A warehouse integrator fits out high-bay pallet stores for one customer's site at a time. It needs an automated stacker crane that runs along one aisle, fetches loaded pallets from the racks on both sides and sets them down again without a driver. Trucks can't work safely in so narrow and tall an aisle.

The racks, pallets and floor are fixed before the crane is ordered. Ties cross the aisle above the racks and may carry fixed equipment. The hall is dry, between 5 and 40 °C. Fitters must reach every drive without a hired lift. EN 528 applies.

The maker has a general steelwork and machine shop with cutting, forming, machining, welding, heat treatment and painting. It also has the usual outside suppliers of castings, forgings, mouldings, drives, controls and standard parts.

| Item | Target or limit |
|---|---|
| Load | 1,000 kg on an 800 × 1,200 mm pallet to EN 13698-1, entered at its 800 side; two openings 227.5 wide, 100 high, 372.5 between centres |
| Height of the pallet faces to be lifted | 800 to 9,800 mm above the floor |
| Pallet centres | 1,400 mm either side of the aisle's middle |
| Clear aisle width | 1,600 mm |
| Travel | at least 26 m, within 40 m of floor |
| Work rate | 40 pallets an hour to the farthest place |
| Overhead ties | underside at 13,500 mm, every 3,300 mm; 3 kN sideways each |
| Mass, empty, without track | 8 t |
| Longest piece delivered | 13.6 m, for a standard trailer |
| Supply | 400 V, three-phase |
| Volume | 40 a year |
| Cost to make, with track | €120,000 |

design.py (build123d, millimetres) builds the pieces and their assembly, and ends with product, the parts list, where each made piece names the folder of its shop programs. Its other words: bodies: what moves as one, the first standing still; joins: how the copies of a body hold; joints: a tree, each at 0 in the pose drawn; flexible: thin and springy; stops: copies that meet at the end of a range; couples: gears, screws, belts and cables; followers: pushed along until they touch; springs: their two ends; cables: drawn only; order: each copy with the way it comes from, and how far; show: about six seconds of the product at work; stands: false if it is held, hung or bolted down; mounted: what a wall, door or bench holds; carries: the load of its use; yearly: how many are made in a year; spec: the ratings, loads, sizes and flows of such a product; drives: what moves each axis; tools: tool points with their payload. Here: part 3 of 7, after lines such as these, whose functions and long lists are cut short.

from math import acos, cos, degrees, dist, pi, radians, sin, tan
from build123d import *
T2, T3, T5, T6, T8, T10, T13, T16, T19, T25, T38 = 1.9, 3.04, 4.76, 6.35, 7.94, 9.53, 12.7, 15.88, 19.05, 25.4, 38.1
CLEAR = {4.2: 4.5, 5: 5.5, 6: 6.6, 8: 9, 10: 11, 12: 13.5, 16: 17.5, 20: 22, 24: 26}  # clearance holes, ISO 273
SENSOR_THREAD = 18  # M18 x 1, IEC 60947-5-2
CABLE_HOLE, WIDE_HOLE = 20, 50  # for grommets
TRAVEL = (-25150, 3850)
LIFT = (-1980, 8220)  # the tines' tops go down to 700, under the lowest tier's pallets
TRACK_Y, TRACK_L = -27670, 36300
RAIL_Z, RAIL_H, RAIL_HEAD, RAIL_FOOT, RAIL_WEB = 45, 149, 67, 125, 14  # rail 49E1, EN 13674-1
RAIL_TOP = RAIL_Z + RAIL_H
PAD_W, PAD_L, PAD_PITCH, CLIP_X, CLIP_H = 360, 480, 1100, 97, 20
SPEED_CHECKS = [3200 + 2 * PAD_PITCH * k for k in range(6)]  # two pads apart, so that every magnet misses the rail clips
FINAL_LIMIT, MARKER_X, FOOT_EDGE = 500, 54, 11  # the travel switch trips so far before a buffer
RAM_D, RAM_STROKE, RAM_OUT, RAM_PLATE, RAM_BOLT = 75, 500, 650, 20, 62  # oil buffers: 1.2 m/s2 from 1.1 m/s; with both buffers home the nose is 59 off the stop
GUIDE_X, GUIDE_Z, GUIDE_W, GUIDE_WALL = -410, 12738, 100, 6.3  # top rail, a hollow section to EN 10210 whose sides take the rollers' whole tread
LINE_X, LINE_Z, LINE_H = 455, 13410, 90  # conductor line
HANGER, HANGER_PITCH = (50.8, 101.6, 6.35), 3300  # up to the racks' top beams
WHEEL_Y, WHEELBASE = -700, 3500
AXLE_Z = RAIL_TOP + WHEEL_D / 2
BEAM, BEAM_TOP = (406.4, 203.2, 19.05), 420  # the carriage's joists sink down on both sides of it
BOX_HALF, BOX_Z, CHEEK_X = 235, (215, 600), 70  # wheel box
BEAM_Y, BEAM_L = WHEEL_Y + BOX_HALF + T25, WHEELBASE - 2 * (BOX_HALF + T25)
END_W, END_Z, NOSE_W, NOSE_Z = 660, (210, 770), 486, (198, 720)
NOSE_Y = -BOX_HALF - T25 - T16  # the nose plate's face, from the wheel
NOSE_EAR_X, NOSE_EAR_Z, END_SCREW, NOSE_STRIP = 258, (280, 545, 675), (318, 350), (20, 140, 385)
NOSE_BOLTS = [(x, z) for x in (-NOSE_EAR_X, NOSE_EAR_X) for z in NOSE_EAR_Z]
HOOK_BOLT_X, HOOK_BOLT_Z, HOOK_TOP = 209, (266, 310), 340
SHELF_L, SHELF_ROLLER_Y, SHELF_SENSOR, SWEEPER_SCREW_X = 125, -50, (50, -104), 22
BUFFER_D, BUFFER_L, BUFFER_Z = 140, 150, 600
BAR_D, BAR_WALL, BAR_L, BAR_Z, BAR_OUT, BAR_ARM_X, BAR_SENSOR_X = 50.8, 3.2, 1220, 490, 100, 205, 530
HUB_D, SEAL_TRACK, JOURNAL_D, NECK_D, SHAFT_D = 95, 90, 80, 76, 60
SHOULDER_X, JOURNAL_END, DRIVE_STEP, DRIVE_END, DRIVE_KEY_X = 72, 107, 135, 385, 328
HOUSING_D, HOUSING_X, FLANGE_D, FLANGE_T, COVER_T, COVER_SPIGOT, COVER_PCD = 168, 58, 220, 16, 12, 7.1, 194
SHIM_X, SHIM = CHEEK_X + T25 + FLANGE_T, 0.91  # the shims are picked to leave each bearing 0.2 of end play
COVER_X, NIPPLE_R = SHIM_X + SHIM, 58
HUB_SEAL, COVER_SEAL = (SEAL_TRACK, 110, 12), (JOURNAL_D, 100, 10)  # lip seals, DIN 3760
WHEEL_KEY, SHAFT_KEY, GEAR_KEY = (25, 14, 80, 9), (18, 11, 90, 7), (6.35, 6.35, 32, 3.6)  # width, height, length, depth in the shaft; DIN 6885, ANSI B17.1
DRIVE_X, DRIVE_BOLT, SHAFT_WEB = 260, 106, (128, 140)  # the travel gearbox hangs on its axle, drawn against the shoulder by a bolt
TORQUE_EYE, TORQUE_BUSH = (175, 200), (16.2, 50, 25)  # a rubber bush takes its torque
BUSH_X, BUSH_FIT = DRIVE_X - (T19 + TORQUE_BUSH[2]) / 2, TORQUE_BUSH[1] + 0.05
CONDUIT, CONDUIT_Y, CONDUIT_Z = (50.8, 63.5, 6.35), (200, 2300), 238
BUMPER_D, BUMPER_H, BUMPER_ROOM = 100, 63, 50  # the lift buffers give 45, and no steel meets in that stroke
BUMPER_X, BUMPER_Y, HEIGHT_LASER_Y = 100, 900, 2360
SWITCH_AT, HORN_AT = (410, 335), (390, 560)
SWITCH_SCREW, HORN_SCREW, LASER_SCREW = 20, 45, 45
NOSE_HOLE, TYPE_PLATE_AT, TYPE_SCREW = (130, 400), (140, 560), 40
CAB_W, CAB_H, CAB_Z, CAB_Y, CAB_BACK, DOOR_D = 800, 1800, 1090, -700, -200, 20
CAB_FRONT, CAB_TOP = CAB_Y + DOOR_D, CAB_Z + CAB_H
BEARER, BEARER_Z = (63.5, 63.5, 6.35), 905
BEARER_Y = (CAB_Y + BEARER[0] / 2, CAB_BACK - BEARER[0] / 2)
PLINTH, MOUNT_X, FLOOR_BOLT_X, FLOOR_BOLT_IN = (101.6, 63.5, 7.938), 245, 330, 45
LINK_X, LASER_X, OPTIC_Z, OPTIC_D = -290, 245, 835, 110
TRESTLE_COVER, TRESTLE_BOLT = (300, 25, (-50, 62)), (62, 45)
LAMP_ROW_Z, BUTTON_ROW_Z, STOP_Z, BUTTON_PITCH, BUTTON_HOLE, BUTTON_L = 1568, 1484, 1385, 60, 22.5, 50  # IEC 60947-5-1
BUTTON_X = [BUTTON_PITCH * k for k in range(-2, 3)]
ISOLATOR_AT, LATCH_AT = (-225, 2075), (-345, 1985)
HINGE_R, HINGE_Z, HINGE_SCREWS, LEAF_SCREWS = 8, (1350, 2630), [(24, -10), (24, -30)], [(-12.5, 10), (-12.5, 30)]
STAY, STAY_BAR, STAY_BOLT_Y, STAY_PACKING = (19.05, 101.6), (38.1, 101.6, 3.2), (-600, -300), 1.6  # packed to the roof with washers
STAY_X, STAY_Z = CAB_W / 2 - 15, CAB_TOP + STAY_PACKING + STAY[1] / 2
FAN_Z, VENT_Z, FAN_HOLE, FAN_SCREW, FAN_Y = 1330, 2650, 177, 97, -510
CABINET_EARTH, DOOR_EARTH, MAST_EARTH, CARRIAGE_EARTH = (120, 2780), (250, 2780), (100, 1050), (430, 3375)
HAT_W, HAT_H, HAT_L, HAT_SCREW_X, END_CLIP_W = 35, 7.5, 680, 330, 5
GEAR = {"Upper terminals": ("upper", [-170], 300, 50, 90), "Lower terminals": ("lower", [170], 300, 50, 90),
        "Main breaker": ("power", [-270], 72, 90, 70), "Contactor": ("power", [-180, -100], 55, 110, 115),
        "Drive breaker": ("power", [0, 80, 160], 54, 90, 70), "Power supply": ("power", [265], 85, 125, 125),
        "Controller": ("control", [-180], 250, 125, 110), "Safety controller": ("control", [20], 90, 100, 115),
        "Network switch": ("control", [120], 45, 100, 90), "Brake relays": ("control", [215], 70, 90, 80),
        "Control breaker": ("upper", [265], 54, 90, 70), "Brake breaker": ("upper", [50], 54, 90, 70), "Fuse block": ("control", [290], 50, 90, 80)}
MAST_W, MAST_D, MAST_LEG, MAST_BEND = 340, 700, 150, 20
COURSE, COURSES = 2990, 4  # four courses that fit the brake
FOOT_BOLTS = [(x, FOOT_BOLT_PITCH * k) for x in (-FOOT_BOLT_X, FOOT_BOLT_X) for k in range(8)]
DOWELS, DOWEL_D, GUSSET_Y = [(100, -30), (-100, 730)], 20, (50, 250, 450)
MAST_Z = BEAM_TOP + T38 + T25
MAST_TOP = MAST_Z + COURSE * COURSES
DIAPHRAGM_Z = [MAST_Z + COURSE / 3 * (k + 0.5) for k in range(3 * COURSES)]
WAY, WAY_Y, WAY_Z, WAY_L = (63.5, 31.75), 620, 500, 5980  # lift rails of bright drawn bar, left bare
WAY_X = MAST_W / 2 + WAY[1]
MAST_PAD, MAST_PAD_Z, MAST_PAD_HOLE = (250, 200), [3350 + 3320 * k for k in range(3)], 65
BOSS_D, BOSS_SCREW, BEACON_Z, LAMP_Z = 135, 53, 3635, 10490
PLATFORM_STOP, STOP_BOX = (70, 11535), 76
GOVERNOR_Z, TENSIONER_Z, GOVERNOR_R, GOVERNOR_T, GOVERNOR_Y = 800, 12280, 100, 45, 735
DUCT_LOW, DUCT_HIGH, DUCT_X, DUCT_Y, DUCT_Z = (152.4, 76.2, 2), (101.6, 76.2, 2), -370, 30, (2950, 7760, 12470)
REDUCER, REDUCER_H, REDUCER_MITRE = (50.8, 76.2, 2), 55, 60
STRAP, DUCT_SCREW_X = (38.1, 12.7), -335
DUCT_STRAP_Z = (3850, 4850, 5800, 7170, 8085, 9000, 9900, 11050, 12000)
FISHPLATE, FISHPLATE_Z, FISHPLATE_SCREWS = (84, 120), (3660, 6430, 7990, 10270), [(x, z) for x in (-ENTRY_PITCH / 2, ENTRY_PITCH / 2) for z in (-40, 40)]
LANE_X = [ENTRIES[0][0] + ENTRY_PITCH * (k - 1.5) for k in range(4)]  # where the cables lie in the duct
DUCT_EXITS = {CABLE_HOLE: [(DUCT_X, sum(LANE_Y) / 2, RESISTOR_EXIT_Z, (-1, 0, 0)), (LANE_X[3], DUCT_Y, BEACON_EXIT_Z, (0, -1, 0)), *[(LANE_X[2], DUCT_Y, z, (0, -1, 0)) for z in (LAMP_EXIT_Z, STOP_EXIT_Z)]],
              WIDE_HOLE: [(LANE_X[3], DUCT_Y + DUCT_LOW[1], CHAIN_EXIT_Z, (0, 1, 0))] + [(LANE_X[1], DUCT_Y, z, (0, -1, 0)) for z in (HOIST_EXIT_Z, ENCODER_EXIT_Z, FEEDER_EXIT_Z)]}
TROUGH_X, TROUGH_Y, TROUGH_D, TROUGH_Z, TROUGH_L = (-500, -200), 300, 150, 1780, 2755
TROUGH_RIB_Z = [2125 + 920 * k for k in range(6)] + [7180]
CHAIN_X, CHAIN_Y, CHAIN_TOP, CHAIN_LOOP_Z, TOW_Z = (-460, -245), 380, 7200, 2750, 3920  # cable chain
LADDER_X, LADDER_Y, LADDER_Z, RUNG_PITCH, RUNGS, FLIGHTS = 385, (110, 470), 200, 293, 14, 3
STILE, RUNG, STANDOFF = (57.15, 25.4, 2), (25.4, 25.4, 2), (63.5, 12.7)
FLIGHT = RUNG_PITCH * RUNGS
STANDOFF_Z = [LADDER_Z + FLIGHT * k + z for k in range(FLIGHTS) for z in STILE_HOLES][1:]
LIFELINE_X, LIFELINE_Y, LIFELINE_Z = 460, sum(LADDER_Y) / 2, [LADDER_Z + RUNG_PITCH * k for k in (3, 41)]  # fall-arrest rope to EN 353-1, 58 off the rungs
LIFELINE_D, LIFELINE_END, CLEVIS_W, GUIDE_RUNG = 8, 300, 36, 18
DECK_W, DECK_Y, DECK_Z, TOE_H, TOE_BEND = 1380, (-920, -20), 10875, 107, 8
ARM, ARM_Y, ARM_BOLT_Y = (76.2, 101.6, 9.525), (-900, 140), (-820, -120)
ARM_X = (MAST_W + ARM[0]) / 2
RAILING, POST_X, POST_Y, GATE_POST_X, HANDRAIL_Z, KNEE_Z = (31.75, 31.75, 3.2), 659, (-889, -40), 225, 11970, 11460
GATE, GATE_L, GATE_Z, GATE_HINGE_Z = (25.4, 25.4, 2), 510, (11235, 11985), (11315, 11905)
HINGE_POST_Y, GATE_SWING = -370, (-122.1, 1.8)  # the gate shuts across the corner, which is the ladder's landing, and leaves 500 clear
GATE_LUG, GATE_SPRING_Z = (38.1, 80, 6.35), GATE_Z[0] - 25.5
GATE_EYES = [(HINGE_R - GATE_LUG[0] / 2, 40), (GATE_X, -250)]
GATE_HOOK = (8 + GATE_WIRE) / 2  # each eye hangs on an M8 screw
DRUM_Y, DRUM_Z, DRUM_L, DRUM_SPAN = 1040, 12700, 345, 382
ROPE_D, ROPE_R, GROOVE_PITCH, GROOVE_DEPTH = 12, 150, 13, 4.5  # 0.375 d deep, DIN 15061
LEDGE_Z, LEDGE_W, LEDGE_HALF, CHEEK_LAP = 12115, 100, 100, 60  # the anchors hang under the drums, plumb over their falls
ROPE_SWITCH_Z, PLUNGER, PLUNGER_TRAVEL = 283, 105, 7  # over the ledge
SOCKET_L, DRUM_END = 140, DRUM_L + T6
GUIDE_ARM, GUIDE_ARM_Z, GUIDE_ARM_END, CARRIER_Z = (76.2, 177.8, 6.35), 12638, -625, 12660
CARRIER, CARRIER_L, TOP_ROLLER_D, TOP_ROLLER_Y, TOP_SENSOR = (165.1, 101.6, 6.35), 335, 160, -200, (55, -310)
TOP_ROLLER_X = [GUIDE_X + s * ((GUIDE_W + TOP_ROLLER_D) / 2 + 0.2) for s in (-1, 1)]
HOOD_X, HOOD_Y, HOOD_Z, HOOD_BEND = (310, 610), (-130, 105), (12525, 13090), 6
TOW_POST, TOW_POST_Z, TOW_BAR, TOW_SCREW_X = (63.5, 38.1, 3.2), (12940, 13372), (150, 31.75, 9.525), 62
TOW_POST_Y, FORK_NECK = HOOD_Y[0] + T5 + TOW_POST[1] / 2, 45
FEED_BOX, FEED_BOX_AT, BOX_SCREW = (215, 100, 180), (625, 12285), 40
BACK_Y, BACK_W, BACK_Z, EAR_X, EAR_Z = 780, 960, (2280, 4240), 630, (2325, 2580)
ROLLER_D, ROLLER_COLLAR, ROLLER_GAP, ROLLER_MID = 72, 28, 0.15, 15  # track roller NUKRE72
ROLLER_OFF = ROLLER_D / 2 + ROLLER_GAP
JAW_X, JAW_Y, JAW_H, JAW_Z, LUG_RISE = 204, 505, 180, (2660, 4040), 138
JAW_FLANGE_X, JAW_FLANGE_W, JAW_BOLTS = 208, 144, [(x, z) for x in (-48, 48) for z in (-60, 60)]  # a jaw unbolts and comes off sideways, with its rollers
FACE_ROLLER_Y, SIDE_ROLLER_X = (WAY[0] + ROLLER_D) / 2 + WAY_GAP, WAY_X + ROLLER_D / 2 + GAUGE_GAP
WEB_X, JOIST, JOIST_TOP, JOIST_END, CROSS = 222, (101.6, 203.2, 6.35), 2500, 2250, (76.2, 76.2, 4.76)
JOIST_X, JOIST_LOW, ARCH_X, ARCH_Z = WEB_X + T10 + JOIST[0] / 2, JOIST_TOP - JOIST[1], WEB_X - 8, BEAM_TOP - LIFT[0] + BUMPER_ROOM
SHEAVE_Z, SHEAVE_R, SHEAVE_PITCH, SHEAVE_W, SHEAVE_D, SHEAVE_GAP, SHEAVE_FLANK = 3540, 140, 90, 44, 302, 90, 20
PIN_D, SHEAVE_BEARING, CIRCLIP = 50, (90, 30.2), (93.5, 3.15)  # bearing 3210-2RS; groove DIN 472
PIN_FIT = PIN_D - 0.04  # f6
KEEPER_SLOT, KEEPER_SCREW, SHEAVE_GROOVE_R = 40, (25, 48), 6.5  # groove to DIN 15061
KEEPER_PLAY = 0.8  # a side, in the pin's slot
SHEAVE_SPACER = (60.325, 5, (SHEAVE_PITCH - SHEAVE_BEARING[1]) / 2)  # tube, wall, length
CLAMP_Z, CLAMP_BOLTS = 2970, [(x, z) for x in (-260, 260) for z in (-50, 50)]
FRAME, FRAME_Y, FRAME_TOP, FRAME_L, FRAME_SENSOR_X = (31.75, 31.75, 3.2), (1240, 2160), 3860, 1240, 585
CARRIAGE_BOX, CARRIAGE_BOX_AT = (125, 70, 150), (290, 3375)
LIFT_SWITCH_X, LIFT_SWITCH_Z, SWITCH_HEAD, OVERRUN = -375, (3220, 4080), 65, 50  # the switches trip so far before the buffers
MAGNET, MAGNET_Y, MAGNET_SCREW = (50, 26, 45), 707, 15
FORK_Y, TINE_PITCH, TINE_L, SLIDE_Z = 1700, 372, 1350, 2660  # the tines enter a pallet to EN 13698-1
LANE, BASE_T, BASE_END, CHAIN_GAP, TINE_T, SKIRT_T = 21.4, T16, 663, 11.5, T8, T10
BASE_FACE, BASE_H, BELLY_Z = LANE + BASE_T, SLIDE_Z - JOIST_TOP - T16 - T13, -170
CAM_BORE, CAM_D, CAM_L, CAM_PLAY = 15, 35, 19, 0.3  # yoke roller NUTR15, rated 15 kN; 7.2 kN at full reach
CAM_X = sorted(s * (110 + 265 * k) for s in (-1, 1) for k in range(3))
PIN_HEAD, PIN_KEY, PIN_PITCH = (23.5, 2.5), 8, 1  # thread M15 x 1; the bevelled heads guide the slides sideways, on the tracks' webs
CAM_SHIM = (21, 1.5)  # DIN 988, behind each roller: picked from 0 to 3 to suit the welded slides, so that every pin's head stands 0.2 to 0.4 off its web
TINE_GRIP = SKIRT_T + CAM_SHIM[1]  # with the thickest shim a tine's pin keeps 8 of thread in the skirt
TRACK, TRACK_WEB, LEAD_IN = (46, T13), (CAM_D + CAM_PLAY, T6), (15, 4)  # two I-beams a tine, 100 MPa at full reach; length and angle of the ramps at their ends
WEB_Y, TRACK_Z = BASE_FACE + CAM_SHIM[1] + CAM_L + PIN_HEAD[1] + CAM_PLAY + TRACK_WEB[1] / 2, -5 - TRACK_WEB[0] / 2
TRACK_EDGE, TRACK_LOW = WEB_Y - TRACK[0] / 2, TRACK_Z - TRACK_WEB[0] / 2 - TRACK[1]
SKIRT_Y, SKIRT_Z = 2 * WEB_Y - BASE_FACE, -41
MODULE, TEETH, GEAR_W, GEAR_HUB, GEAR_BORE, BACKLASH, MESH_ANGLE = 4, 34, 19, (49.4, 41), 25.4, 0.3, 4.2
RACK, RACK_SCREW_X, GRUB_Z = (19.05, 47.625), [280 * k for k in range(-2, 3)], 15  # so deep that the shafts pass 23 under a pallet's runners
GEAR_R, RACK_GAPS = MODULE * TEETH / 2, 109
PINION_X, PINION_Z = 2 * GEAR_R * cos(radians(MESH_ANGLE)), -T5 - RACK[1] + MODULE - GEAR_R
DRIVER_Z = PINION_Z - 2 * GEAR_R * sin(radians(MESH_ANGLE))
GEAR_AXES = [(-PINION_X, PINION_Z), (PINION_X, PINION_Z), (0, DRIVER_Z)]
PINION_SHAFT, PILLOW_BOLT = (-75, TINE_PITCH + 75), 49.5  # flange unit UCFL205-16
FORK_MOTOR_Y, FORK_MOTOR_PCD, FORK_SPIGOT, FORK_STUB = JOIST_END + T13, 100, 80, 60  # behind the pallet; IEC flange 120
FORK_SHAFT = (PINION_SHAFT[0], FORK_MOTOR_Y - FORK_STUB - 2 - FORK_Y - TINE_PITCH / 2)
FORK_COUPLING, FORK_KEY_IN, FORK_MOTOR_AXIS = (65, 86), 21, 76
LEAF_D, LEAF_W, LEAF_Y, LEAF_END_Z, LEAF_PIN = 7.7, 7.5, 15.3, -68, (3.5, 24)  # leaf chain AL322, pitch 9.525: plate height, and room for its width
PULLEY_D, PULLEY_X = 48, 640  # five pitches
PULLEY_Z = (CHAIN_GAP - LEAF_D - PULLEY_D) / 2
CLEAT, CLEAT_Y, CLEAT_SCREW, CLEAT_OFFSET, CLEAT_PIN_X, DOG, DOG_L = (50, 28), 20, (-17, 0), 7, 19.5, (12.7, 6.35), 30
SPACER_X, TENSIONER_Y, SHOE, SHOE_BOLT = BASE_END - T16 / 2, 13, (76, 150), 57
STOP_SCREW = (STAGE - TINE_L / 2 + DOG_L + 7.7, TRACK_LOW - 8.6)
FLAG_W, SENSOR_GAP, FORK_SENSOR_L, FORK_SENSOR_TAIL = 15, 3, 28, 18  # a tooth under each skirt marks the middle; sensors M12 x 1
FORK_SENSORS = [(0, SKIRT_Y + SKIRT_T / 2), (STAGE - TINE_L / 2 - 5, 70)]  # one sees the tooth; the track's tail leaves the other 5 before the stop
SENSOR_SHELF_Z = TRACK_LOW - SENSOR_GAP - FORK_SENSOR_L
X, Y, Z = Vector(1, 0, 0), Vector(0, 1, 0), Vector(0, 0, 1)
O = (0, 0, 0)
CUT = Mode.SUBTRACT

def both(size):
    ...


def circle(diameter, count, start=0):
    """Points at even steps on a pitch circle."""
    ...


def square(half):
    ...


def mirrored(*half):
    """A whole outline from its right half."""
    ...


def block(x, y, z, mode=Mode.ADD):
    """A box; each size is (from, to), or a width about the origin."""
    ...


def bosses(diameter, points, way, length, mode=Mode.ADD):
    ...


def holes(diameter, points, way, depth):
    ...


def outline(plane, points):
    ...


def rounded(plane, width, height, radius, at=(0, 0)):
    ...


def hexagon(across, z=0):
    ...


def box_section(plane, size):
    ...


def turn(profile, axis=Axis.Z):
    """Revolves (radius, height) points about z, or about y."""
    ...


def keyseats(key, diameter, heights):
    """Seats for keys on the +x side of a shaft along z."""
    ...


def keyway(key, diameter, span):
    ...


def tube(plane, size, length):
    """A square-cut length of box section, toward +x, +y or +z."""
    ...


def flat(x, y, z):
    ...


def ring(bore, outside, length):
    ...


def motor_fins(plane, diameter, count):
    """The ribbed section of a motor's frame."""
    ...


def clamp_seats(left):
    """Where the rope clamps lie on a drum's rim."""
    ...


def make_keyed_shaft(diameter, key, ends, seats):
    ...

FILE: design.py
def make_motor_plate():
    """Closes the joists' ends and carries the fork motor; drawn from the joists' top."""
    outer, axis = JOIST_X + JOIST[0] / 2 + 8, SLIDE_Z + DRIVER_Z - JOIST_TOP
    with BuildPart() as p:
        extrude(outline(Plane.XZ, mirrored((ARCH_X, ARCH_Z - JOIST_TOP), (ARCH_X, -JOIST[1]), (outer, -JOIST[1]), (outer, 20), (110, 20), (60, axis + 65))), T13, dir=Y)
        extrude(rounded(Plane.XZ, 84, 150, 10, (JOIST_X, -JOIST[1] / 2)), T13, dir=Y, mode=CUT)
        holes(FORK_SPIGOT + 2, [(0, 0, axis)], Y, T13)
        holes(CLEAR[8], [(x, 0, axis + z) for x, z in circle(FORK_MOTOR_PCD, 4, 45)], Y, T13)
    return p.part


def make_laser_target():
    return flat(80, (0, HEIGHT_LASER_Y + 60 - FORK_MOTOR_Y), (0, T5))


def make_jaw_flange():
    with BuildPart() as p:
        block(JAW_FLANGE_W, (-T19, 0), JAW_H)
        holes(16, [(x, 0, z) for x, z in JAW_BOLTS], -Y, T19)
    return p.part


def make_roller_jaw():
    h, nose, root = JAW_H / 2, JAW_Y - WAY_Y, BACK_Y - T19 - WAY_Y
    with BuildPart() as p:
        extrude(outline(Plane.YZ, [(nose + 40, -h), (root, -h), (root, h), (nose + 40, h), (nose, h - 40), (nose, 40 - h)]), T25 / 2, both=True)
        holes(ROLLER_COLLAR, [(-T25 / 2, y, 0) for y in both(FACE_ROLLER_Y)], X, T25)
    return p.part


def make_roller_lug():
    """Stands on a jaw and carries its side roller; drawn from the jaw's inner face."""
    with BuildPart() as p:
        extrude(outline(Plane.XZ, [(0, JAW_H / 2), (T25, JAW_H / 2), (T25, 35), (50, 35), (80, 90), (80, LUG_RISE + 45), (0, LUG_RISE + 45)]), T25 / 2, both=True)
        holes(ROLLER_COLLAR, [(SIDE_ROLLER_X - JAW_X, -T25 / 2, LUG_RISE)], Y, T25)
    return p.part


def make_sheave_plate():
    with BuildPart() as p:
        block(2 * WEB_X, T16, 200)
        holes(PIN_D, [(0, -T16 / 2, 0)], Y, T16)
        holes(10, [(x, -T16 / 2, KEEPER_SCREW[1]) for x in both(KEEPER_SCREW[0])], Y, T16)
    return p.part


def make_rope_guard():
    """Keeps a slack rope in its sheave."""
    return flat(2 * WEB_X, SHEAVE_PITCH + SHEAVE_W, (-T6, 0))


def sheave_profile():
    w, rim, seat, shoulder = SHEAVE_W / 2, SHEAVE_D / 2, SHEAVE_BEARING[0] / 2 - 0.01, -SHEAVE_BEARING[1] / 2
    return [(seat - 4, -w), (rim - 1, -w), (rim, 1 - w), (rim, w - 1), (rim - 1, w), (seat + 0.5, w), (seat, w - 0.5), (seat, shoulder), (seat - 4, shoulder)]


def make_sheave():
    centre, flank = SHEAVE_R - ROPE_D / 2 + SHEAVE_GROOVE_R, radians(SHEAVE_FLANK)
    r, z = centre - SHEAVE_GROOVE_R * sin(flank), SHEAVE_GROOVE_R * cos(flank)
    mouth = z + (SHEAVE_D / 2 + 1 - r) * tan(flank)
    with BuildPart() as p:
        turn(sheave_profile())
        with BuildSketch(Plane.XZ):
            with BuildLine():
                ThreePointArc((r, z), (centre - SHEAVE_GROOVE_R, 0), (r, -z))
                Polyline((r, -z), (SHEAVE_D / 2 + 1, -mouth), (SHEAVE_D / 2 + 1, mouth), (r, z))
            make_face()
        revolve(axis=Axis.Z, mode=CUT)
        holes(CIRCLIP[0], [(0, 0, SHEAVE_BEARING[1] / 2)], Z, CIRCLIP[1])
        holes(50, [(x, y, -SHEAVE_W / 2) for x, y in circle(180, 6)], Z, SHEAVE_W)
    return p.part


def make_circlip():
    with BuildPart() as p:
        bosses(CIRCLIP[0], [O], Z, 3)
        holes(82, [(2, 0, 0)], Z, 3)
        block((0, CIRCLIP[0]), 24, (0, 3), CUT)
    return p.part


def sheave_pin_profile():
    r, grip = PIN_FIT / 2, SHEAVE_GAP + T16
    return [(0, -grip - 10), (30, -grip - 10), (31, -grip - 9), (31, -grip), (r, -grip), (r, grip + 17), (r - 1, grip + 18), (0, grip + 18)]


def make_sheave_pin():
    grip = SHEAVE_GAP + T16
    with BuildPart() as p:
        turn(sheave_pin_profile())
        block((KEEPER_SLOT / 2, PIN_D), PIN_D, (grip - KEEPER_PLAY, grip + T8 + KEEPER_PLAY), CUT)
    return p.part


def make_keeper():
    with BuildPart() as p:
        block(90, (0, T8), (KEEPER_SLOT / 2 + 0.1, KEEPER_SCREW[1] + 20))
        holes(CLEAR[10], [(x, 0, KEEPER_SCREW[1]) for x in both(KEEPER_SCREW[0])], Y, T8)
    return p.part


def make_sheave_spacer():
    return ring(SHEAVE_SPACER[0] - 2 * SHEAVE_SPACER[1], SHEAVE_SPACER[0], SHEAVE_SPACER[2])


def make_safety_gear():
    """Two eccentric clamps with their linking shaft and the governor rope's lever; its back lies on y = 0."""
    way = WAY_Y - BACK_Y
    with BuildPart() as p:
        for s in (-1, 1):
            block((s * (MAST_W / 2 + 4), s * 285), (way - 70, 0), 160)
            block((s * MAST_W / 2, s * (WAY_X + 3)), (way - WAY[0] / 2 - 3, way + WAY[0] / 2 + 3), 160, CUT)
        bosses(25, [(-MAST_W / 2 - 10, -18, 0)], X, MAST_W + 20)
        block((GOVERNOR_R - 8, GOVERNOR_R + 8), (GOVERNOR_Y - BACK_Y - 10, -18), 20)
        holes(16, [(x, 0, z) for x, z in CLAMP_BOLTS], -Y, 26)
    return p.part


def make_tine_pad():
    with BuildPart() as p:
        block(*SHOE, (0, T16))
        holes(12, [(0, y) for y in both(SHOE_BOLT)], Z, T16)
    return p.part


def make_frame_post():
    return tube(Plane.XY, FRAME, FRAME_TOP - JOIST_TOP)


def make_frame_bar():
    with BuildPart() as p:
        extrude(box_section(Plane.YZ, FRAME), FRAME_L / 2, both=True)
        holes(SENSOR_THREAD, [(x, 0, 0) for x in both(FRAME_SENSOR_X)], -Z, FRAME[1])
        holes(CABLE_HOLE, [(JOIST_X, 0, 0)], -Z, FRAME[1])
    return p.part


def make_chain_arm():
    return tube(Plane.XZ, FRAME, BACK_Y - CHAIN_Y + 25)


# ======== Forks; a tine is drawn about the middle of its middle slide, a little below the slide's top
def make_fork_base():
    drilled = {CAM_BORE: [(x, TRACK_Z) for x in CAM_X], 38: GEAR_AXES, 14: [(at + x, z) for at, z in GEAR_AXES for x in both(PILLOW_BOLT)], 10: [STOP_SCREW]}
    with BuildPart() as p:
        extrude(outline(Plane.XZ, mirrored((190, BELLY_Z), (225, -BASE_H), (380, -BASE_H), (BASE_END, -110), (BASE_END, -8))), BASE_T, dir=Y)
        extrude(rounded(Plane.XZ, 24, 34, 8, (T16 / 2 + 10 - SPACER_X, LEAF_END_Z)), BASE_T, dir=Y, mode=CUT)  # a spanner reaches the tensioner's lock nut
        for d, points in drilled.items():
            holes(d, [(x, 0, z) for x, z in points], Y, BASE_T)
    return p.part


def make_sensor_shelf():
    (middle, edge), (end, _) = FORK_SENSORS
    with BuildPart() as p:
        block((middle - 15, end + 15), (BASE_FACE, edge + 12), (-T6, 0))
        holes(12, FORK_SENSORS, -Z, T6)
    return p.part


def make_fork_sensor():
    """z = 0 is the underside of its lock nut."""
    with BuildPart() as p:
        bosses(12, [(0, 0, -FORK_SENSOR_TAIL)], Z, FORK_SENSOR_L + FORK_SENSOR_TAIL)
        extrude(hexagon(17), 3)
    return p.part


def make_fork_shoe():
    with BuildPart() as p:
        block(*SHOE, (0, T13))
        holes(CLEAR[12], [(0, y) for y in both(SHOE_BOLT)], Z, T13)
    return p.part


def make_base_spacer():
    with BuildPart() as p:
        extrude(outline(Plane.YZ, [(-LANE, -38), (LANE, -38), (LANE, 11), (2, 11), (-6, 3), (-LANE, 3)]), T16 / 2, both=True)  # the other chain passes over its step
        holes(CLEAR[8], [(-T16 / 2, TENSIONER_Y, 0)], X, T16)
    return p.part


def make_chain_tensioner():
    """Slides in the base spacer, between two nuts; its head is pinned into the chain's last link."""
    with BuildPart() as p:
        bosses(8, [(-18, 0, 0)], X, 48)
        block((30, 50), LEAF_W, 11)
    return p.part


def make_slide_track():
    """A flange of the middle slide, whose running face lies on z = 0."""
    end, drop = TINE_L / 2, LEAD_IN[0] * tan(radians(LEAD_IN[1]))
    with BuildPart() as p:  # the slide is welded up from wear plate, as the mill takes 1000 at most
        extrude(outline(Plane.XZ, mirrored((end, -TRACK[1]), (end, -drop), (end - LEAD_IN[0], 0))), TRACK[0] / 2, both=True)
    return p.part


def make_track_web():
    """Its edges are bevelled and welded through, and the beads dressed flush."""
    return flat(TINE_L, TRACK_WEB[1], TRACK_WEB[0])


def roller_pin_profile(plate):
    r, head, end = CAM_BORE / 2, PIN_HEAD[0] / 2, -CAM_L - plate
    return [(0, end), (r - 0.7, end), (r, end + 0.7), (r, 0), (head, 0), (head, 0.6), (head - 4, PIN_HEAD[1]), (0, PIN_HEAD[1])]


def make_roller_pin(plate):
    """Screws into a plate, and clamps a roller's inner ring and its shim on it; z = 0 bears on the ring."""
    with BuildPart() as p:
        turn(roller_pin_profile(plate))
        extrude(hexagon(PIN_KEY), CAM_L + plate, both=True, mode=CUT)
    return p.part


def make_base_pin():
    """Even without a shim its tail stays inside the plate, clear of the chain pulley."""
    return make_roller_pin(BASE_T)


def make_tine_pin():
    return make_roller_pin(TINE_GRIP)


def make_roller_shim():
    return ring(CAM_BORE + 0.1, *CAM_SHIM)


def make_slide_web():
    with BuildPart() as p:
        block(TINE_L, 2 * TRACK_EDGE, (-T5, 0))
        for s in (-1, 1):
            block((s * (PULLEY_X - PULLEY_D / 2 - 6), s * TINE_L / 2), (s * (RACK[0] / 2 - 0.5), s * LANE), (-T5, 0), CUT)
        holes(CLEAR[6], [(x, 0) for x in RACK_SCREW_X], -Z, T5)
    return p.part


def make_rack():
    pitch, lean, tip = pi * MODULE, tan(radians(20)), -RACK[1]
    half, count = pitch / 4 + BACKLASH / 4, RACK_GAPS // 2
    gap = mirrored((-half - MODULE * lean, tip), (1.25 * MODULE * lean - half, tip + 2.25 * MODULE))
    teeth = [(pitch * k + x, z) for k in range(-count, count + 1) for x, z in gap]
    with BuildPart() as p:
        block(TINE_L, RACK[0], (tip, 0))
        extrude(outline(Plane.XZ, [(-TINE_L, tip - 5), *teeth, (TINE_L, tip - 5)]), RACK[0], both=True, mode=CUT)
        holes(6, [(x, 0) for x in RACK_SCREW_X], -Z, 15)
        holes(10, [(x, -RACK[0] / 2, PULLEY_Z + T5) for x in both(PULLEY_X)], Y, RACK[0])
    return p.part


def gear_profile():
    bore, hub, end, tip, w = GEAR_BORE / 2 + 0.015, GEAR_HUB[0] / 2, GEAR_HUB[1] / 2, GEAR_R + MODULE, GEAR_W / 2
    half = [(bore, 0.5 - end), (bore + 0.5, -end), (hub - 0.5, -end), (hub, 0.5 - end), (hub, -w), (tip, -w)]
    return half[1:] + [(r, -z) for r, z in reversed(half)] + half[:1]


def make_fork_gear():
    base, root, tip = GEAR_R * cos(radians(20)), GEAR_R - 1.25 * MODULE, GEAR_R + MODULE + 0.5

    def flank(r, side):
        """A point on the involute that bounds the gap after the tooth on +x."""
        roll = acos(min(base / r, 1))
        tooth = (pi * MODULE / 4 - BACKLASH / 4) / GEAR_R + tan(radians(20)) - radians(20) - tan(roll) + roll
        angle = pi / TEETH + side * (pi / TEETH - tooth)
        return (r * cos(angle), r * sin(angle))

    radii = [base + (tip - base) * (k / 5) ** 1.5 for k in range(6)]
    with BuildSketch() as gap:
        with BuildLine():
            for side in (-1, 1):
                Spline(*[flank(r, side) for r in radii])
            Polyline(flank(base, -1), flank(root, -1), flank(root, 1), flank(base, 1))
            Line(flank(tip, -1), flank(tip, 1))
        make_face()
    with BuildPart() as p:
        turn(gear_profile())
        with BuildSketch():
            with PolarLocations(0, TEETH):
                add(gap.sketch)
        extrude(amount=GEAR_W, both=True, mode=CUT)
        keyway(GEAR_KEY, GEAR_BORE, GEAR_HUB[1])
        holes(6, [(0, 0, GRUB_Z)], Y, GEAR_HUB[0] / 2)
    return p.part


def make_pinion_shaft():
    return make_keyed_shaft(GEAR_BORE, GEAR_KEY, PINION_SHAFT, (0, TINE_PITCH))


def make_fork_shaft():
    return make_keyed_shaft(GEAR_BORE, GEAR_KEY, FORK_SHAFT, (0, FORK_SHAFT[1] - FORK_KEY_IN))


def make_fork_coupling():
    bore, hub, end = GEAR_BORE / 2 + 0.015, GEAR_HUB[0] / 2, FORK_COUPLING[1] / 2
    with BuildPart() as p:
        turn([(bore, -end), (hub, -end), (hub, -15), (FORK_COUPLING[0] / 2, -15), (FORK_COUPLING[0] / 2, 15), (hub, 15), (hub, end), (bore, end)])
        keyway(GEAR_KEY, GEAR_BORE, 2 * end)
        holes(6, [(0, 0, z) for z in both(2 * GRUB_Z)], Y, hub)
    return p.part


def make_oval_unit():
    """Housing and outer ring of a UCFL205-16."""
    with BuildPart() as p:
        with BuildSketch() as s:
            Polygon(*mirrored((14, -32.5), (65, -10), (65, 10), (14, 32.5)), align=None)
            fillet(s.vertices(), 12)
        extrude(amount=13)
        bosses(64, [O], Z, 27)
        holes(36.1, [O], Z, 27)
        holes(16, [(x, 0) for x in both(PILLOW_BOLT)], Z, 13)
    return p.part


def make_fork_roller():  # its outer ring turns on needles, and is drawn in one with the inner
    bore, r = CAM_BORE / 2, CAM_D / 2
    with BuildPart() as p:
        turn([(bore, 0), (12.5, 0), (12.5, 0.5), (r, 0.5), (r, CAM_L - 0.5), (12.5, CAM_L - 0.5), (12.5, CAM_L), (bore, CAM_L)])
    return p.part


def make_chain_pulley():  # its flanged ring turns on needles, and is drawn in one with its stud
    r, (near, far) = PULLEY_D / 2, [LEAF_Y - RACK[0] / 2 + y for y in both(LEAF_W / 2 + 0.2)]
    with BuildPart() as p:
        turn([(0, -16), (5, -16), (5, 0), (9, 0), (9, 0.5), (r + 3, 0.5), (r + 3, near), (r, near), (r, far), (r + 3, far), (r + 3, 11), (0, 11)])
        extrude(hexagon(6, 11), -5, mode=CUT)
    return p.part


def make_stop_dog():
    return flat((0, DOG_L), DOG[0], (0, DOG[1]))


def make_tine_plate():
    screws = [(s * (x - PULLEY_X), s * (CLEAT_Y + CLEAT_OFFSET), TINE_T) for s in (-1, 1) for x in CLEAT_SCREW]
    with BuildPart() as p:
        extrude(rounded(Plane.XY, TINE_L, 2 * (SKIRT_Y + SKIRT_T), 12), TINE_T)
        with Locations(*screws):
            CounterSinkHole(CLEAR[6] / 2, 6.72, counter_sink_angle=90)  # ISO 10642 M6
    return p.part


def make_tine_skirt():
    end = TINE_L / 2 - 12
    with BuildPart() as p:
        extrude(outline(Plane.XZ, mirrored((FLAG_W / 2, TRACK_LOW), (FLAG_W / 2, SKIRT_Z), (end - 8, SKIRT_Z), (end, SKIRT_Z + 8), (end, CHAIN_GAP))), SKIRT_T, dir=Y)
        holes(CAM_BORE, [(x, 0, TRACK_Z) for x in CAM_X], Y, SKIRT_T)
    return p.part


def make_chain_cleat():
    """A clevis under the tine plate, whose spring pin passes through a leaf chain's last link (7.5 kN in shear, for a pull of 2.5 at most); it also meets the stop dog."""
    with BuildPart() as p:
        block(*CLEAT, (-T10, 0))
        block((CLEAT_PIN_X - LEAF_D, CLEAT[0]), tuple(LEAF_Y - CLEAT_Y + y for y in both(LEAF_W / 2 + 0.2)), (-T10, 0), CUT)
        holes(LEAF_PIN[0], [(CLEAT_PIN_X, -CLEAT[1] / 2, -CHAIN_GAP / 2)], Y, CLEAT[1])
        holes(6, [(x, CLEAT_OFFSET) for x in CLEAT_SCREW], -Z, T10)
    return p.part


def make_fork_motor():
    """Bevel gear motor, upright, with slip clutch, brake and encoder; its flange lies on y = 0."""
    y = FORK_MOTOR_AXIS
    with BuildPart() as p:
        turn([(0, -3), (FORK_SPIGOT / 2, -3), (FORK_SPIGOT / 2, 0), (60, 0), (60, 12), (0, 12)], Axis.Y)
        extrude(rounded(Plane.XZ.offset(-12), 140, 165, 25, (0, 15)), 2 * y - 24, dir=Y)
        bosses(120, [(0, y, 90)], Z, 30)
        extrude(motor_fins(Plane((0, y, 120)), 156, 16), 170)
        bosses(160, [(0, y, 290)], Z, 125)  # fan and brake cowl
        chamfer(p.edges().group_by(Axis.Z)[-1], 15)
        bosses(64, [(0, y, 415)], Z, 35)  # encoder
        block((55, 130), (y - 50, y + 50), (150, 260))  # terminal box
        holes(35.1, [(0, -3, 0)], Y, 63)
        holes(8, [(x, 0, z) for x, z in circle(FORK_MOTOR_PCD, 4, 45)], Y, 16)
    return p.part

def make_fork_motor_shaft():
    r = GEAR_BORE / 2
    with BuildPart() as p:
        turn([(0, -FORK_STUB), (r - 1, -FORK_STUB), (r, 1 - FORK_STUB), (r, -3), (17.5, -3), (17.5, 59.9), (0, 59.9)])
        keyseats(GEAR_KEY, GEAR_BORE, [FORK_KEY_IN - FORK_STUB])
    return p.part


# ======== Where the copies stand
def aim(at, way, side=None):
    """A place whose z points along way, and whose x along side."""
    return Plane(origin=at, x_dir=side, z_dir=way).location


def within(frames, places):
    return [frame * place for frame in frames for place in places]


HALF_TURN = Rot(0, 0, 180)
TWO_WAYS = [Location(), HALF_TURN]
AXLE_Y = (WHEEL_Y, WHEEL_Y + WHEELBASE)
PADS = [Pos(0, TRACK_Y + PAD_PITCH * (k + 0.5), 0) for k in range(TRACK_L // PAD_PITCH)]
CLIPS = within(PADS, within(TWO_WAYS, [Pos(CLIP_X, 0, RAIL_Z)]))
HANGERS = [Pos(GUIDE_X, TRACK_Y + HANGER_PITCH * (k + 0.5), GUIDE_Z + GUIDE_W) for k in range(TRACK_L // HANGER_PITCH)]
ENDS = [Pos(0, y, 0) * way for y, way in zip(AXLE_Y, TWO_WAYS)]
SHELVES = within(ENDS, [Pos(0, NOSE_Y, NOSE_Z[0])])
END_STOPS = [Pos(0, t, 0) * end * Pos(0, NOSE_Y - BUFFER_L - RAM_OUT, RAIL_TOP) * HALF_TURN for t, end in zip(TRAVEL, ENDS)]
OIL_BUFFERS = within(END_STOPS, [aim((0, 0, BUFFER_Z - RAIL_TOP), -Y, X)])
RAIL_ROLLERS = within(SHELVES, [Pos(x, SHELF_ROLLER_Y, 0) for x in both(RAIL_HEAD / 2 + ROLLER_OFF)])
AXLES = [aim((0, y, AXLE_Z), X, Z) for y in AXLE_Y]
JOURNALS = [aim((0, y, AXLE_Z), way, Z) for y in AXLE_Y for way in (-X, X)]
TRAVEL_DRIVE, TORQUE_PIN = Pos(DRIVE_X, AXLE_Y[1], AXLE_Z), Pos(BUSH_X, AXLE_Y[1] + TORQUE_EYE[0], AXLE_Z + TORQUE_EYE[1])
SWITCH_Y, TRESTLE_Y, BAR_Y = WHEEL_Y - BOX_HALF - T10, BEARER_Y[0] - T10 / 2, WHEEL_Y + NOSE_Y - BAR_OUT
TRAVEL_SWITCH, HORN = [Pos(x, SWITCH_Y, z) for x, z in (SWITCH_AT, HORN_AT)]
LASER_SHELF = aim((-BEAM[0] / 2, HEIGHT_LASER_Y, 320), -X, Y)
OPTICS = [Pos(LINK_X, TRESTLE_Y, OPTIC_Z), Pos(LASER_X, TRESTLE_Y, OPTIC_Z), LASER_SHELF * Pos(0, 0, 80)]
MOUNTS = [Pos(x, y, BEARER_Z + BEARER[1]) for y in BEARER_Y for x in both(MOUNT_X)]
TYPE_PLATES = [Pos(TYPE_PLATE_AT[0], WHEEL_Y + NOSE_Y, TYPE_PLATE_AT[1]), Pos(0, CAB_Y, CAB_Z - PLINTH[0] / 2)]
STRIP = Pos(NOSE_EAR_X, WHEEL_Y + NOSE_Y + T16, NOSE_STRIP[2]) * Rot(0, 90, 0)
FISHPLATES = [Pos(LANE_X[1], DUCT_Y, z) for z in FISHPLATE_Z]
FILTERS = [Pos(-CAB_W / 2, FAN_Y, FAN_Z), Pos(CAB_W / 2, FAN_Y, VENT_Z) * HALF_TURN]
DOOR_HINGES = [Pos(CAB_W / 2 + HINGE_R, CAB_FRONT, z) for z in HINGE_Z]
LAMPS, BUTTONS = [[aim((x, CAB_Y, z), -Y, X) for x in BUTTON_X] for z in (LAMP_ROW_Z, BUTTON_ROW_Z)]
STOP, ISOLATOR, LATCH = [aim((x, CAB_Y, z), -Y, X) for x, z in ((0, STOP_Z), ISOLATOR_AT, LATCH_AT)]
END_CLIPS = [(row, x + side) for row, places, width, *_ in GEAR.values() for x in places for side in both((width + END_CLIP_W) / 2)]
COURSE_Z = [MAST_Z + COURSE * k for k in range(COURSES)]
BOSSES = [Pos(0, 0, BEACON_Z), Pos(0, 0, LAMP_Z), Pos(PLATFORM_STOP[0], 0, PLATFORM_STOP[1]), Pos(0, MAST_D, GOVERNOR_Z) * HALF_TURN, Pos(0, MAST_D, TENSIONER_Z) * Rot(180, 0, 0)]
LIFELINE = [Pos(LIFELINE_X, LIFELINE_Y, z) for z in LIFELINE_Z]
GATE_PIVOT = Pos(POST_X - RAILING[0] / 2 - HINGE_R, HINGE_POST_Y + RAILING[0] / 2, 0)
GATE_LUGS = [GATE_PIVOT * Pos(x, y, GATE_Z[0] - drop) for (x, y), drop in zip(GATE_EYES, (3, 0))]
SPRING_EYES = [(GATE_PIVOT * Pos(x, y, GATE_SPRING_Z)).position for x, y in GATE_EYES]
SPRING_WAY = (SPRING_EYES[1] - SPRING_EYES[0]).normalized()
SPRING_ENDS = [eye + SPRING_WAY * beyond for eye, beyond in zip(SPRING_EYES, both(GATE_HOOK))]
FITTINGS = within(BOSSES, [Pos(0, -T13, 0)])
HEAD_BUMPER_Z = BACK_Z[1] + T10 + LIFT[1] + BUMPER_H
ANCHORS = [Pos(-SHEAVE_R, DRUM_Y + y, LEDGE_Z) for y in both(SHEAVE_PITCH / 2)]
ROPE_SWITCHES = [Pos(-SHEAVE_R, DRUM_Y, LEDGE_Z + ROPE_SWITCH_Z) * way * Pos(0, LEDGE_HALF, 0) for way in TWO_WAYS[::-1]]
DRUMS = [aim((0, DRUM_Y - s * DRUM_END, DRUM_Z), s * Y, Z) for s in (1, -1)]
ROPE_CLAMPS = [drum * seat.location for drum, left in zip(DRUMS, (False, True)) for seat in clamp_seats(left)]
DRUM_UNITS = [aim((0, DRUM_Y + s * DRUM_SPAN, DRUM_Z), s * Y, Z) for s in (-1, 1)]
HOIST_AXIS = aim((0, 0, DRUM_Z), Y, Z)
CARRIERS = [Pos(x, 0, CARRIER_Z) for x in TOP_ROLLER_X]
TOP_ROLLERS = within(CARRIERS, [Pos(0, TOP_ROLLER_Y, CARRIER[1] / 2)])
TOW_HEAD = Pos(LINE_X, TOW_POST_Y, TOW_POST_Z[1])
JUNCTIONS = [Pos(FEED_BOX_AT[0], HOOD_Y[1], FEED_BOX_AT[1]), Pos(CARRIAGE_BOX_AT[0], BACK_Y, CARRIAGE_BOX_AT[1])]
LIFT_SWITCHES = [Pos(LIFT_SWITCH_X, BACK_Y, z) for z in LIFT_SWITCH_Z]
MAGNET_Z = [z - SWITCH_HEAD + end - overrun - MAGNET[2] / 2 for z, end, overrun in zip(LIFT_SWITCH_Z, LIFT, both(OVERRUN))]
EARTHS = [aim((x, y, z), way, X) for (x, z), y, way in ((CABINET_EARTH, CAB_BACK - T2 - T3, -Y), (MAST_EARTH, 0, -Y), (DOOR_EARTH, CAB_Y + T2, Y), (CARRIAGE_EARTH, BACK_Y, -Y))]
LIFT_ROLLERS = [aim((s * JAW_X, WAY_Y + y, z), s * X) for s in (-1, 1) for z in JAW_Z for y in both(FACE_ROLLER_Y)]
LIFT_ROLLERS += [aim((x, WAY_Y + ROLLER_MID, z + LUG_RISE), Y) for x in both(SIDE_ROLLER_X) for z in JAW_Z]
JAW_FLANGES = [Pos(x, BACK_Y, z) for x in both(JAW_FLANGE_X) for z in JAW_Z]
SHEAVE_AXIS = aim((0, DRUM_Y, SHEAVE_Z), Y, Z)
SHEAVES = [SHEAVE_AXIS * Pos(0, 0, z) for z in both(SHEAVE_PITCH / 2)]
TINE_Y = [FORK_Y + y for y in both(TINE_PITCH / 2)]
TINES = [Pos(0, y, SLIDE_Z) for y in TINE_Y]
FLANKS = within(TINES, TWO_WAYS)  # the rear and the front half of each tine
BASE_ROLLERS, TINE_ROLLERS = [within(FLANKS, [aim((x, y, TRACK_Z), way) for x in CAM_X]) for y, way in ((BASE_FACE + CAM_SHIM[1], Y), (SKIRT_Y - CAM_SHIM[1], -Y))]
CLEATS, SENSOR_SHELVES = within(FLANKS, [Pos(-PULLEY_X, CLEAT_Y, CHAIN_GAP)]), within(FLANKS[::3], [Pos(0, 0, SENSOR_SHELF_Z)])
SHOES = [Pos(x, y, JOIST_TOP) for y in TINE_Y for x in both(JOIST_X)]
MESH_TURN = (90 + degrees(PINION_X / GEAR_R)) % (360 / TEETH)  # a tooth of each pinion stands in a gap of the rack
PINION_AXES = [aim((x, TINE_Y[0], SLIDE_Z + PINION_Z), Y, (cos(radians(a)), 0, sin(radians(a)))) for x, a in zip(both(PINION_X), both(MESH_TURN))]
PINIONS = within(PINION_AXES, [Pos(0, 0, 0), Pos(0, 0, TINE_PITCH)])
DRIVER = aim((0, TINE_Y[1], SLIDE_Z + DRIVER_Z), Y, X)
COUPLER = DRIVER * Pos(0, 0, FORK_SHAFT[1] + 1)
OVAL_UNITS = [TINES[k] * aim((x, s * BASE_FACE, z), s * Y, X) for s, tines in ((-1, (0, 0, 1)), (1, (1, 1, 1))) for k, (x, z) in zip(tines, GEAR_AXES)]
FORK_DRIVE = Pos(0, FORK_MOTOR_Y, SLIDE_Z + DRIVER_Z)

AT = {
    "Floor rail": [Pos(0, TRACK_Y, RAIL_Z)],
    "Grout bed": PADS,
    "Rail plate": within(PADS, [Pos(0, 0, RAIL_Z - T10)]),
    "Rail clip": CLIPS,
    "Clip stud": within(CLIPS, [Pos(0, 0, CLIP_H)]),
    "End stop": END_STOPS,
    "Oil buffer": OIL_BUFFERS,
    "Buffer ram": OIL_BUFFERS,
    "Buffer bolt": within(OIL_BUFFERS, [Pos(x, y, RAM_PLATE) for x, y in square(RAM_BOLT)]),
    "Switch magnet": [Pos(SWITCH_AT[0], SWITCH_Y + t - early, 0) for t, early in zip(TRAVEL, both(FINAL_LIMIT))],
    "Rail magnet": [Pos(0, t, 0) * end * Pos(MARKER_X, NOSE_Y + SHELF_SENSOR[1] + y, RAIL_Z + FOOT_EDGE) for t, end in zip(TRAVEL, ENDS) for y in SPEED_CHECKS],
    "Top rail": [Pos(GUIDE_X, TRACK_Y, GUIDE_Z + GUIDE_W / 2)],
    "Hanger foot": HANGERS,
    "Rail hanger": within(HANGERS, [Pos(0, 0, T10)]),
    "Conductor line": [Pos(LINE_X, TRACK_Y, LINE_Z)],
    "Bottom beam": [Pos(0, BEAM_Y, BEAM_TOP - BEAM[1] / 2)],
    "Bulkhead": within(ENDS, [Pos(0, BOX_HALF, 0)]),
    "Wheel cheek": within(ENDS, [Pos(x, 0, AXLE_Z) for x in (CHEEK_X, -CHEEK_X - T25)]),
    "End plate": within(ENDS, [Pos(0, -BOX_HALF, 0)]),
    "Wheel lid": within(ENDS, [Pos(0, 0, BOX_Z[1])]),
    "Torque lug": [TORQUE_PIN],
    "Mast seat": [Pos(0, 0, BEAM_TOP)],
    "Beam conduit": [Pos((BEAM[0] + CONDUIT[0]) / 2, CONDUIT_Y[0], CONDUIT_Z)],
    "Switch vane": [Pos(-END_W / 2, WHEEL_Y - BOX_HALF, 0)],
    "Switch plate": [Pos(END_W / 2, WHEEL_Y - BOX_HALF, 0)],
    "Laser plate": [LASER_SHELF],
    "Front trestle": [Pos(0, TRESTLE_Y, OPTIC_Z)],
    "Rear trestle": [Pos(0, BEARER_Y[1] - T10 / 2, BEAM_TOP)],
    "Trestle cover": [Pos(0, TRESTLE_Y, OPTIC_Z)],
    "Trestle bolt": [aim((x, TRESTLE_Y - T2, OPTIC_Z + TRESTLE_BOLT[1]), -Y) for x in both(TRESTLE_BOLT[0])],
    "Bearer": [Pos(0, y, BEARER_Z + BEARER[1] / 2) for y in BEARER_Y],
    "Bearer tie": [Pos(x, CAB_Y + BEARER[0], BEARER_Z + BEARER[1] / 2) for x in both(CAB_W / 2 - BEARER[0])],
    "Nose plate": within(ENDS, [Pos(0, NOSE_Y, 0)]),
    "Roller shelf": SHELVES,
    "Nose bolt": within(ENDS, [aim((x, NOSE_Y, z), -Y) for x, z in NOSE_BOLTS]),
    "End plate screw": [ENDS[0] * aim((x, NOSE_Y + T16, END_SCREW[1]), -Y) for x in both(END_SCREW[0])],
    "Rail hook": within(ENDS, [Pos(0, -BOX_HALF, 0)]),
    "Hook bolt": within(ENDS, [aim((x, NOSE_Y, z), -Y) for x in both(HOOK_BOLT_X) for z in HOOK_BOLT_Z]),
    "Sweeper": within(SHELVES, [Pos(0, -SHELF_L, T25 / 2)]),
    "Sweeper screw": within(SHELVES, [aim((x, -SHELF_L - T5, T25 / 2), -Y) for x in both(SWEEPER_SCREW_X)]),
    "Rail roller stud": RAIL_ROLLERS,
    "Rail roller": RAIL_ROLLERS,
    "Rail roller nut": within(RAIL_ROLLERS, [Pos(0, 0, T25)]),
    "Rail sensor": within(SHELVES, [Pos(*SHELF_SENSOR, T25)]),
    "Travel buffer": within(ENDS, [aim((0, NOSE_Y, BUFFER_Z), -Y)]),
    "Bar arm": [Pos(x, WHEEL_Y + NOSE_Y, BAR_Z) for x in both(BAR_ARM_X)],
    "Crossbar": [Pos(0, BAR_Y, BAR_Z)],
    "Bar plug": [aim((s * BAR_L / 2, BAR_Y, BAR_Z), s * X) for s in (-1, 1)],
    "Bar photocell": [aim((BAR_SENSOR_X, BAR_Y, BAR_Z - BAR_D / 2), -Z, X)],
    "Travel switch": [TRAVEL_SWITCH],
    "Horn": [HORN],
    "Switch screw": [at * aim((x, -45, 0), -Y) for at, half in ((TRAVEL_SWITCH, SWITCH_SCREW), (HORN, HORN_SCREW)) for x in both(half)],
    "Data link": OPTICS[:1],
    "Ranging laser": OPTICS[1:],
    "Optic screw": within(OPTICS, [aim((x, T10, 0), Y) for x in both(LASER_SCREW)]),
    "Wheel": AXLES,
    "Idler axle": AXLES[:1],
    "Drive axle": AXLES[1:],
    "Wheel key": within(AXLES, [Pos(HUB_D / 2 - WHEEL_KEY[3], 0, 0)]),
    "Bearing housing": within(JOURNALS, [Pos(0, 0, HOUSING_X)]),
    "Hub seal": within(JOURNALS, [Pos(0, 0, HOUSING_X)]),
    "Wheel bearing outer": within(JOURNALS, [Pos(0, 0, SHOULDER_X)]),
    "Wheel bearing inner": within(JOURNALS, [Pos(0, 0, SHOULDER_X)]),
    "Cover shim": within(JOURNALS, [Pos(0, 0, SHIM_X)]),
    "Bearing cover": within(JOURNALS[:3], [Pos(0, 0, COVER_X)]),
    "Seal cover": [JOURNALS[3] * Pos(0, 0, COVER_X)],
    "Cover seal": [JOURNALS[3] * Pos(0, 0, COVER_X + COVER_T - COVER_SEAL[2])],
    "Cover bolt": within(JOURNALS, [Pos(x, y, COVER_X + COVER_T) for x, y in circle(COVER_PCD, 4, 45)]),
    "Grease nipple": within(JOURNALS, [Pos(NIPPLE_R, 0, COVER_X + COVER_T)]),
    "Drive key": [AXLES[1] * Pos(SHAFT_D / 2 - SHAFT_KEY[3], 0, DRIVE_KEY_X)],
    "Travel motor": [TRAVEL_DRIVE],
    "Travel motor output": [AXLES[1] * Pos(0, 0, DRIVE_X)],
    "Drive bolt": [TRAVEL_DRIVE * aim((-T19, y, z), -X) for y, z in square(DRIVE_BOLT)],
    "Torque arm": [TRAVEL_DRIVE],
    "Torque bush": [TORQUE_PIN * aim(O, X)],
    "Torque bolt": [TORQUE_PIN * aim((TORQUE_BUSH[2], 0, 0), X)],
    "Axle bolt": [AXLES[1] * Pos(0, 0, DRIVE_X + SHAFT_WEB[1])],
    "Mast foot": [Pos(0, 0, MAST_Z - T25)],
    "Foot bolt": [Pos(x, y, MAST_Z) for x, y in FOOT_BOLTS],
    "Dowel": [Pos(x, y, MAST_Z - 60) for x, y in DOWELS],
    "Foot gusset": [Pos(0, y, MAST_Z) * way * Pos(MAST_W / 2, 0, 0) for way in TWO_WAYS[::-1] for y in GUSSET_Y],
    "Mast shell": [Pos(0, y, z) * way for y, way in zip((0, MAST_D), TWO_WAYS) for z in COURSE_Z],
    "Mast web": [Pos(x, MAST_D / 2, z) for x in both((MAST_W - T10) / 2) for z in COURSE_Z],
    "Diaphragm": [Pos(0, MAST_D / 2, z) for z in DIAPHRAGM_Z],
    "Mast cap": [Pos(0, 0, MAST_TOP)],
    "Lift rail": [Pos(x, WAY_Y, WAY_Z + WAY_L * k) for x in both(WAY_X - WAY[1] / 2) for k in range(2)],
    "Mast pad": [Pos(0, 0, z) for z in MAST_PAD_Z],
    "Lifting bracket": [Pos(0, -T19, MAST_PAD_Z[-1])],
    "Bracket bolt": [aim((x, -T19 - T8, MAST_PAD_Z[-1]), -Y) for x in both(MAST_PAD_HOLE)],
    "Mast boss": BOSSES,
    "Beacon": FITTINGS[:1],
    "Work lamp": FITTINGS[1:2],
    "Platform stop": FITTINGS[2:3],
    "Lamp screw": within(FITTINGS[:3], [aim((x, -10, 0), -Y) for x in both(BOSS_SCREW)]),
    "Governor": FITTINGS[3:4],
    "Governor tensioner": FITTINGS[4:],
    "Governor screw": within(FITTINGS[3:], [aim((x, -GOVERNOR_T, 0), -Y) for x in both(BOSS_SCREW)]),
    "Stay bar": [Pos(-CAB_W / 2, -STAY_BAR[0] / 2, STAY_Z)],
    "Cabinet stay": [Pos(x, CAB_FRONT, STAY_Z) for x in both(STAY_X)],
    "Duct strap": [Pos(DUCT_SCREW_X, DUCT_Y + DUCT_LOW[1], z) for z in DUCT_STRAP_Z],
    "Lower duct": [Pos(DUCT_X, DUCT_Y, DUCT_Z[0])],
    "Upper duct": [Pos(DUCT_X, DUCT_Y, DUCT_Z[1])],
    "Duct reducer": [Pos(DUCT_X + DUCT_HIGH[0] + REDUCER[0] / 2, DUCT_Y + REDUCER[1] / 2, DUCT_Z[1])],
    "Duct screw": [aim((DUCT_SCREW_X, DUCT_Y + DUCT_LOW[1] + STRAP[1], z), Y) for z in DUCT_STRAP_Z],
    "Duct fishplate": FISHPLATES,
    "Fishplate screw": within(FISHPLATES, [aim((x, -T2, z), -Y) for x, z in FISHPLATE_SCREWS]),
    "Small grommet": [aim(at, way) for *at, way in DUCT_EXITS[CABLE_HOLE]],
    "Large grommet": [aim(at, way) for *at, way in DUCT_EXITS[WIDE_HOLE]],
    "Trough rib": [Pos(-MAST_W / 2, TROUGH_Y, z) for z in TROUGH_RIB_Z],
    "Chain trough": [Pos(sum(TROUGH_X) / 2, TROUGH_Y, TROUGH_Z + TROUGH_L * k) for k in range(2)],
    "Chain bracket": [Pos(CHAIN_X[1], CHAIN_Y, CHAIN_TOP)],
    "Magnet arm": [Pos(0, 0, z) for z in MAGNET_Z],
    "Lift magnet": [Pos(LIFT_SWITCH_X, MAGNET_Y, z) for z in MAGNET_Z],
    "Magnet screw": [Pos(LIFT_SWITCH_X + x, MAGNET_Y, z + MAGNET[2]) for z in MAGNET_Z for x in both(MAGNET_SCREW)],
    "Ladder standoff": [Pos(LADDER_X, y + STILE[1] / 2, z) for y in LADDER_Y for z in STANDOFF_Z],
    "Ladder stile": [Pos(LADDER_X, y, LADDER_Z + FLIGHT * k) for y in LADDER_Y for k in range(FLIGHTS)],
    "Ladder rung": [Pos(LADDER_X, LADDER_Y[0] + STILE[1] / 2, LADDER_Z + RUNG_PITCH * (k + 0.5)) for k in range(RUNGS * FLIGHTS)],
    "Ladder bolt": [aim((LADDER_X, y + STILE[1] / 2 - STILE[2], z), -Y) for y in LADDER_Y for z in STANDOFF_Z],
    "Lifeline bracket": LIFELINE,
    "Lifeline tensioner": [LIFELINE[0] * Rot(180, 0, 0)],
    "Lifeline absorber": LIFELINE[1:],
    "Lifeline bolt": within(LIFELINE, [aim((0, -CLEVIS_W / 2, 0), -Y)]),
    "Lifeline nut": within(LIFELINE, [aim((0, CLEVIS_W / 2, 0), Y)]),
    "Lifeline guide": [Pos(LADDER_X, LIFELINE_Y, LADDER_Z + RUNG_PITCH * (GUIDE_RUNG + 0.5))],
    "Platform arm": [Pos(x, ARM_Y[0], DECK_Z - ARM[1] / 2) for x in both(ARM_X)],
    "Platform floor": [Pos(0, DECK_Y[0], DECK_Z)],
    "Step nosing": [Pos(0, DECK_Y[1], DECK_Z)],
    "Rear toe board": [Pos(RAILING[0] / 2 - POST_X, POST_Y[1], DECK_Z + T6)],
    "Platform bolt": [Pos(x, y, DECK_Z + T6) for x in both(ARM_X) for y in ARM_BOLT_Y],
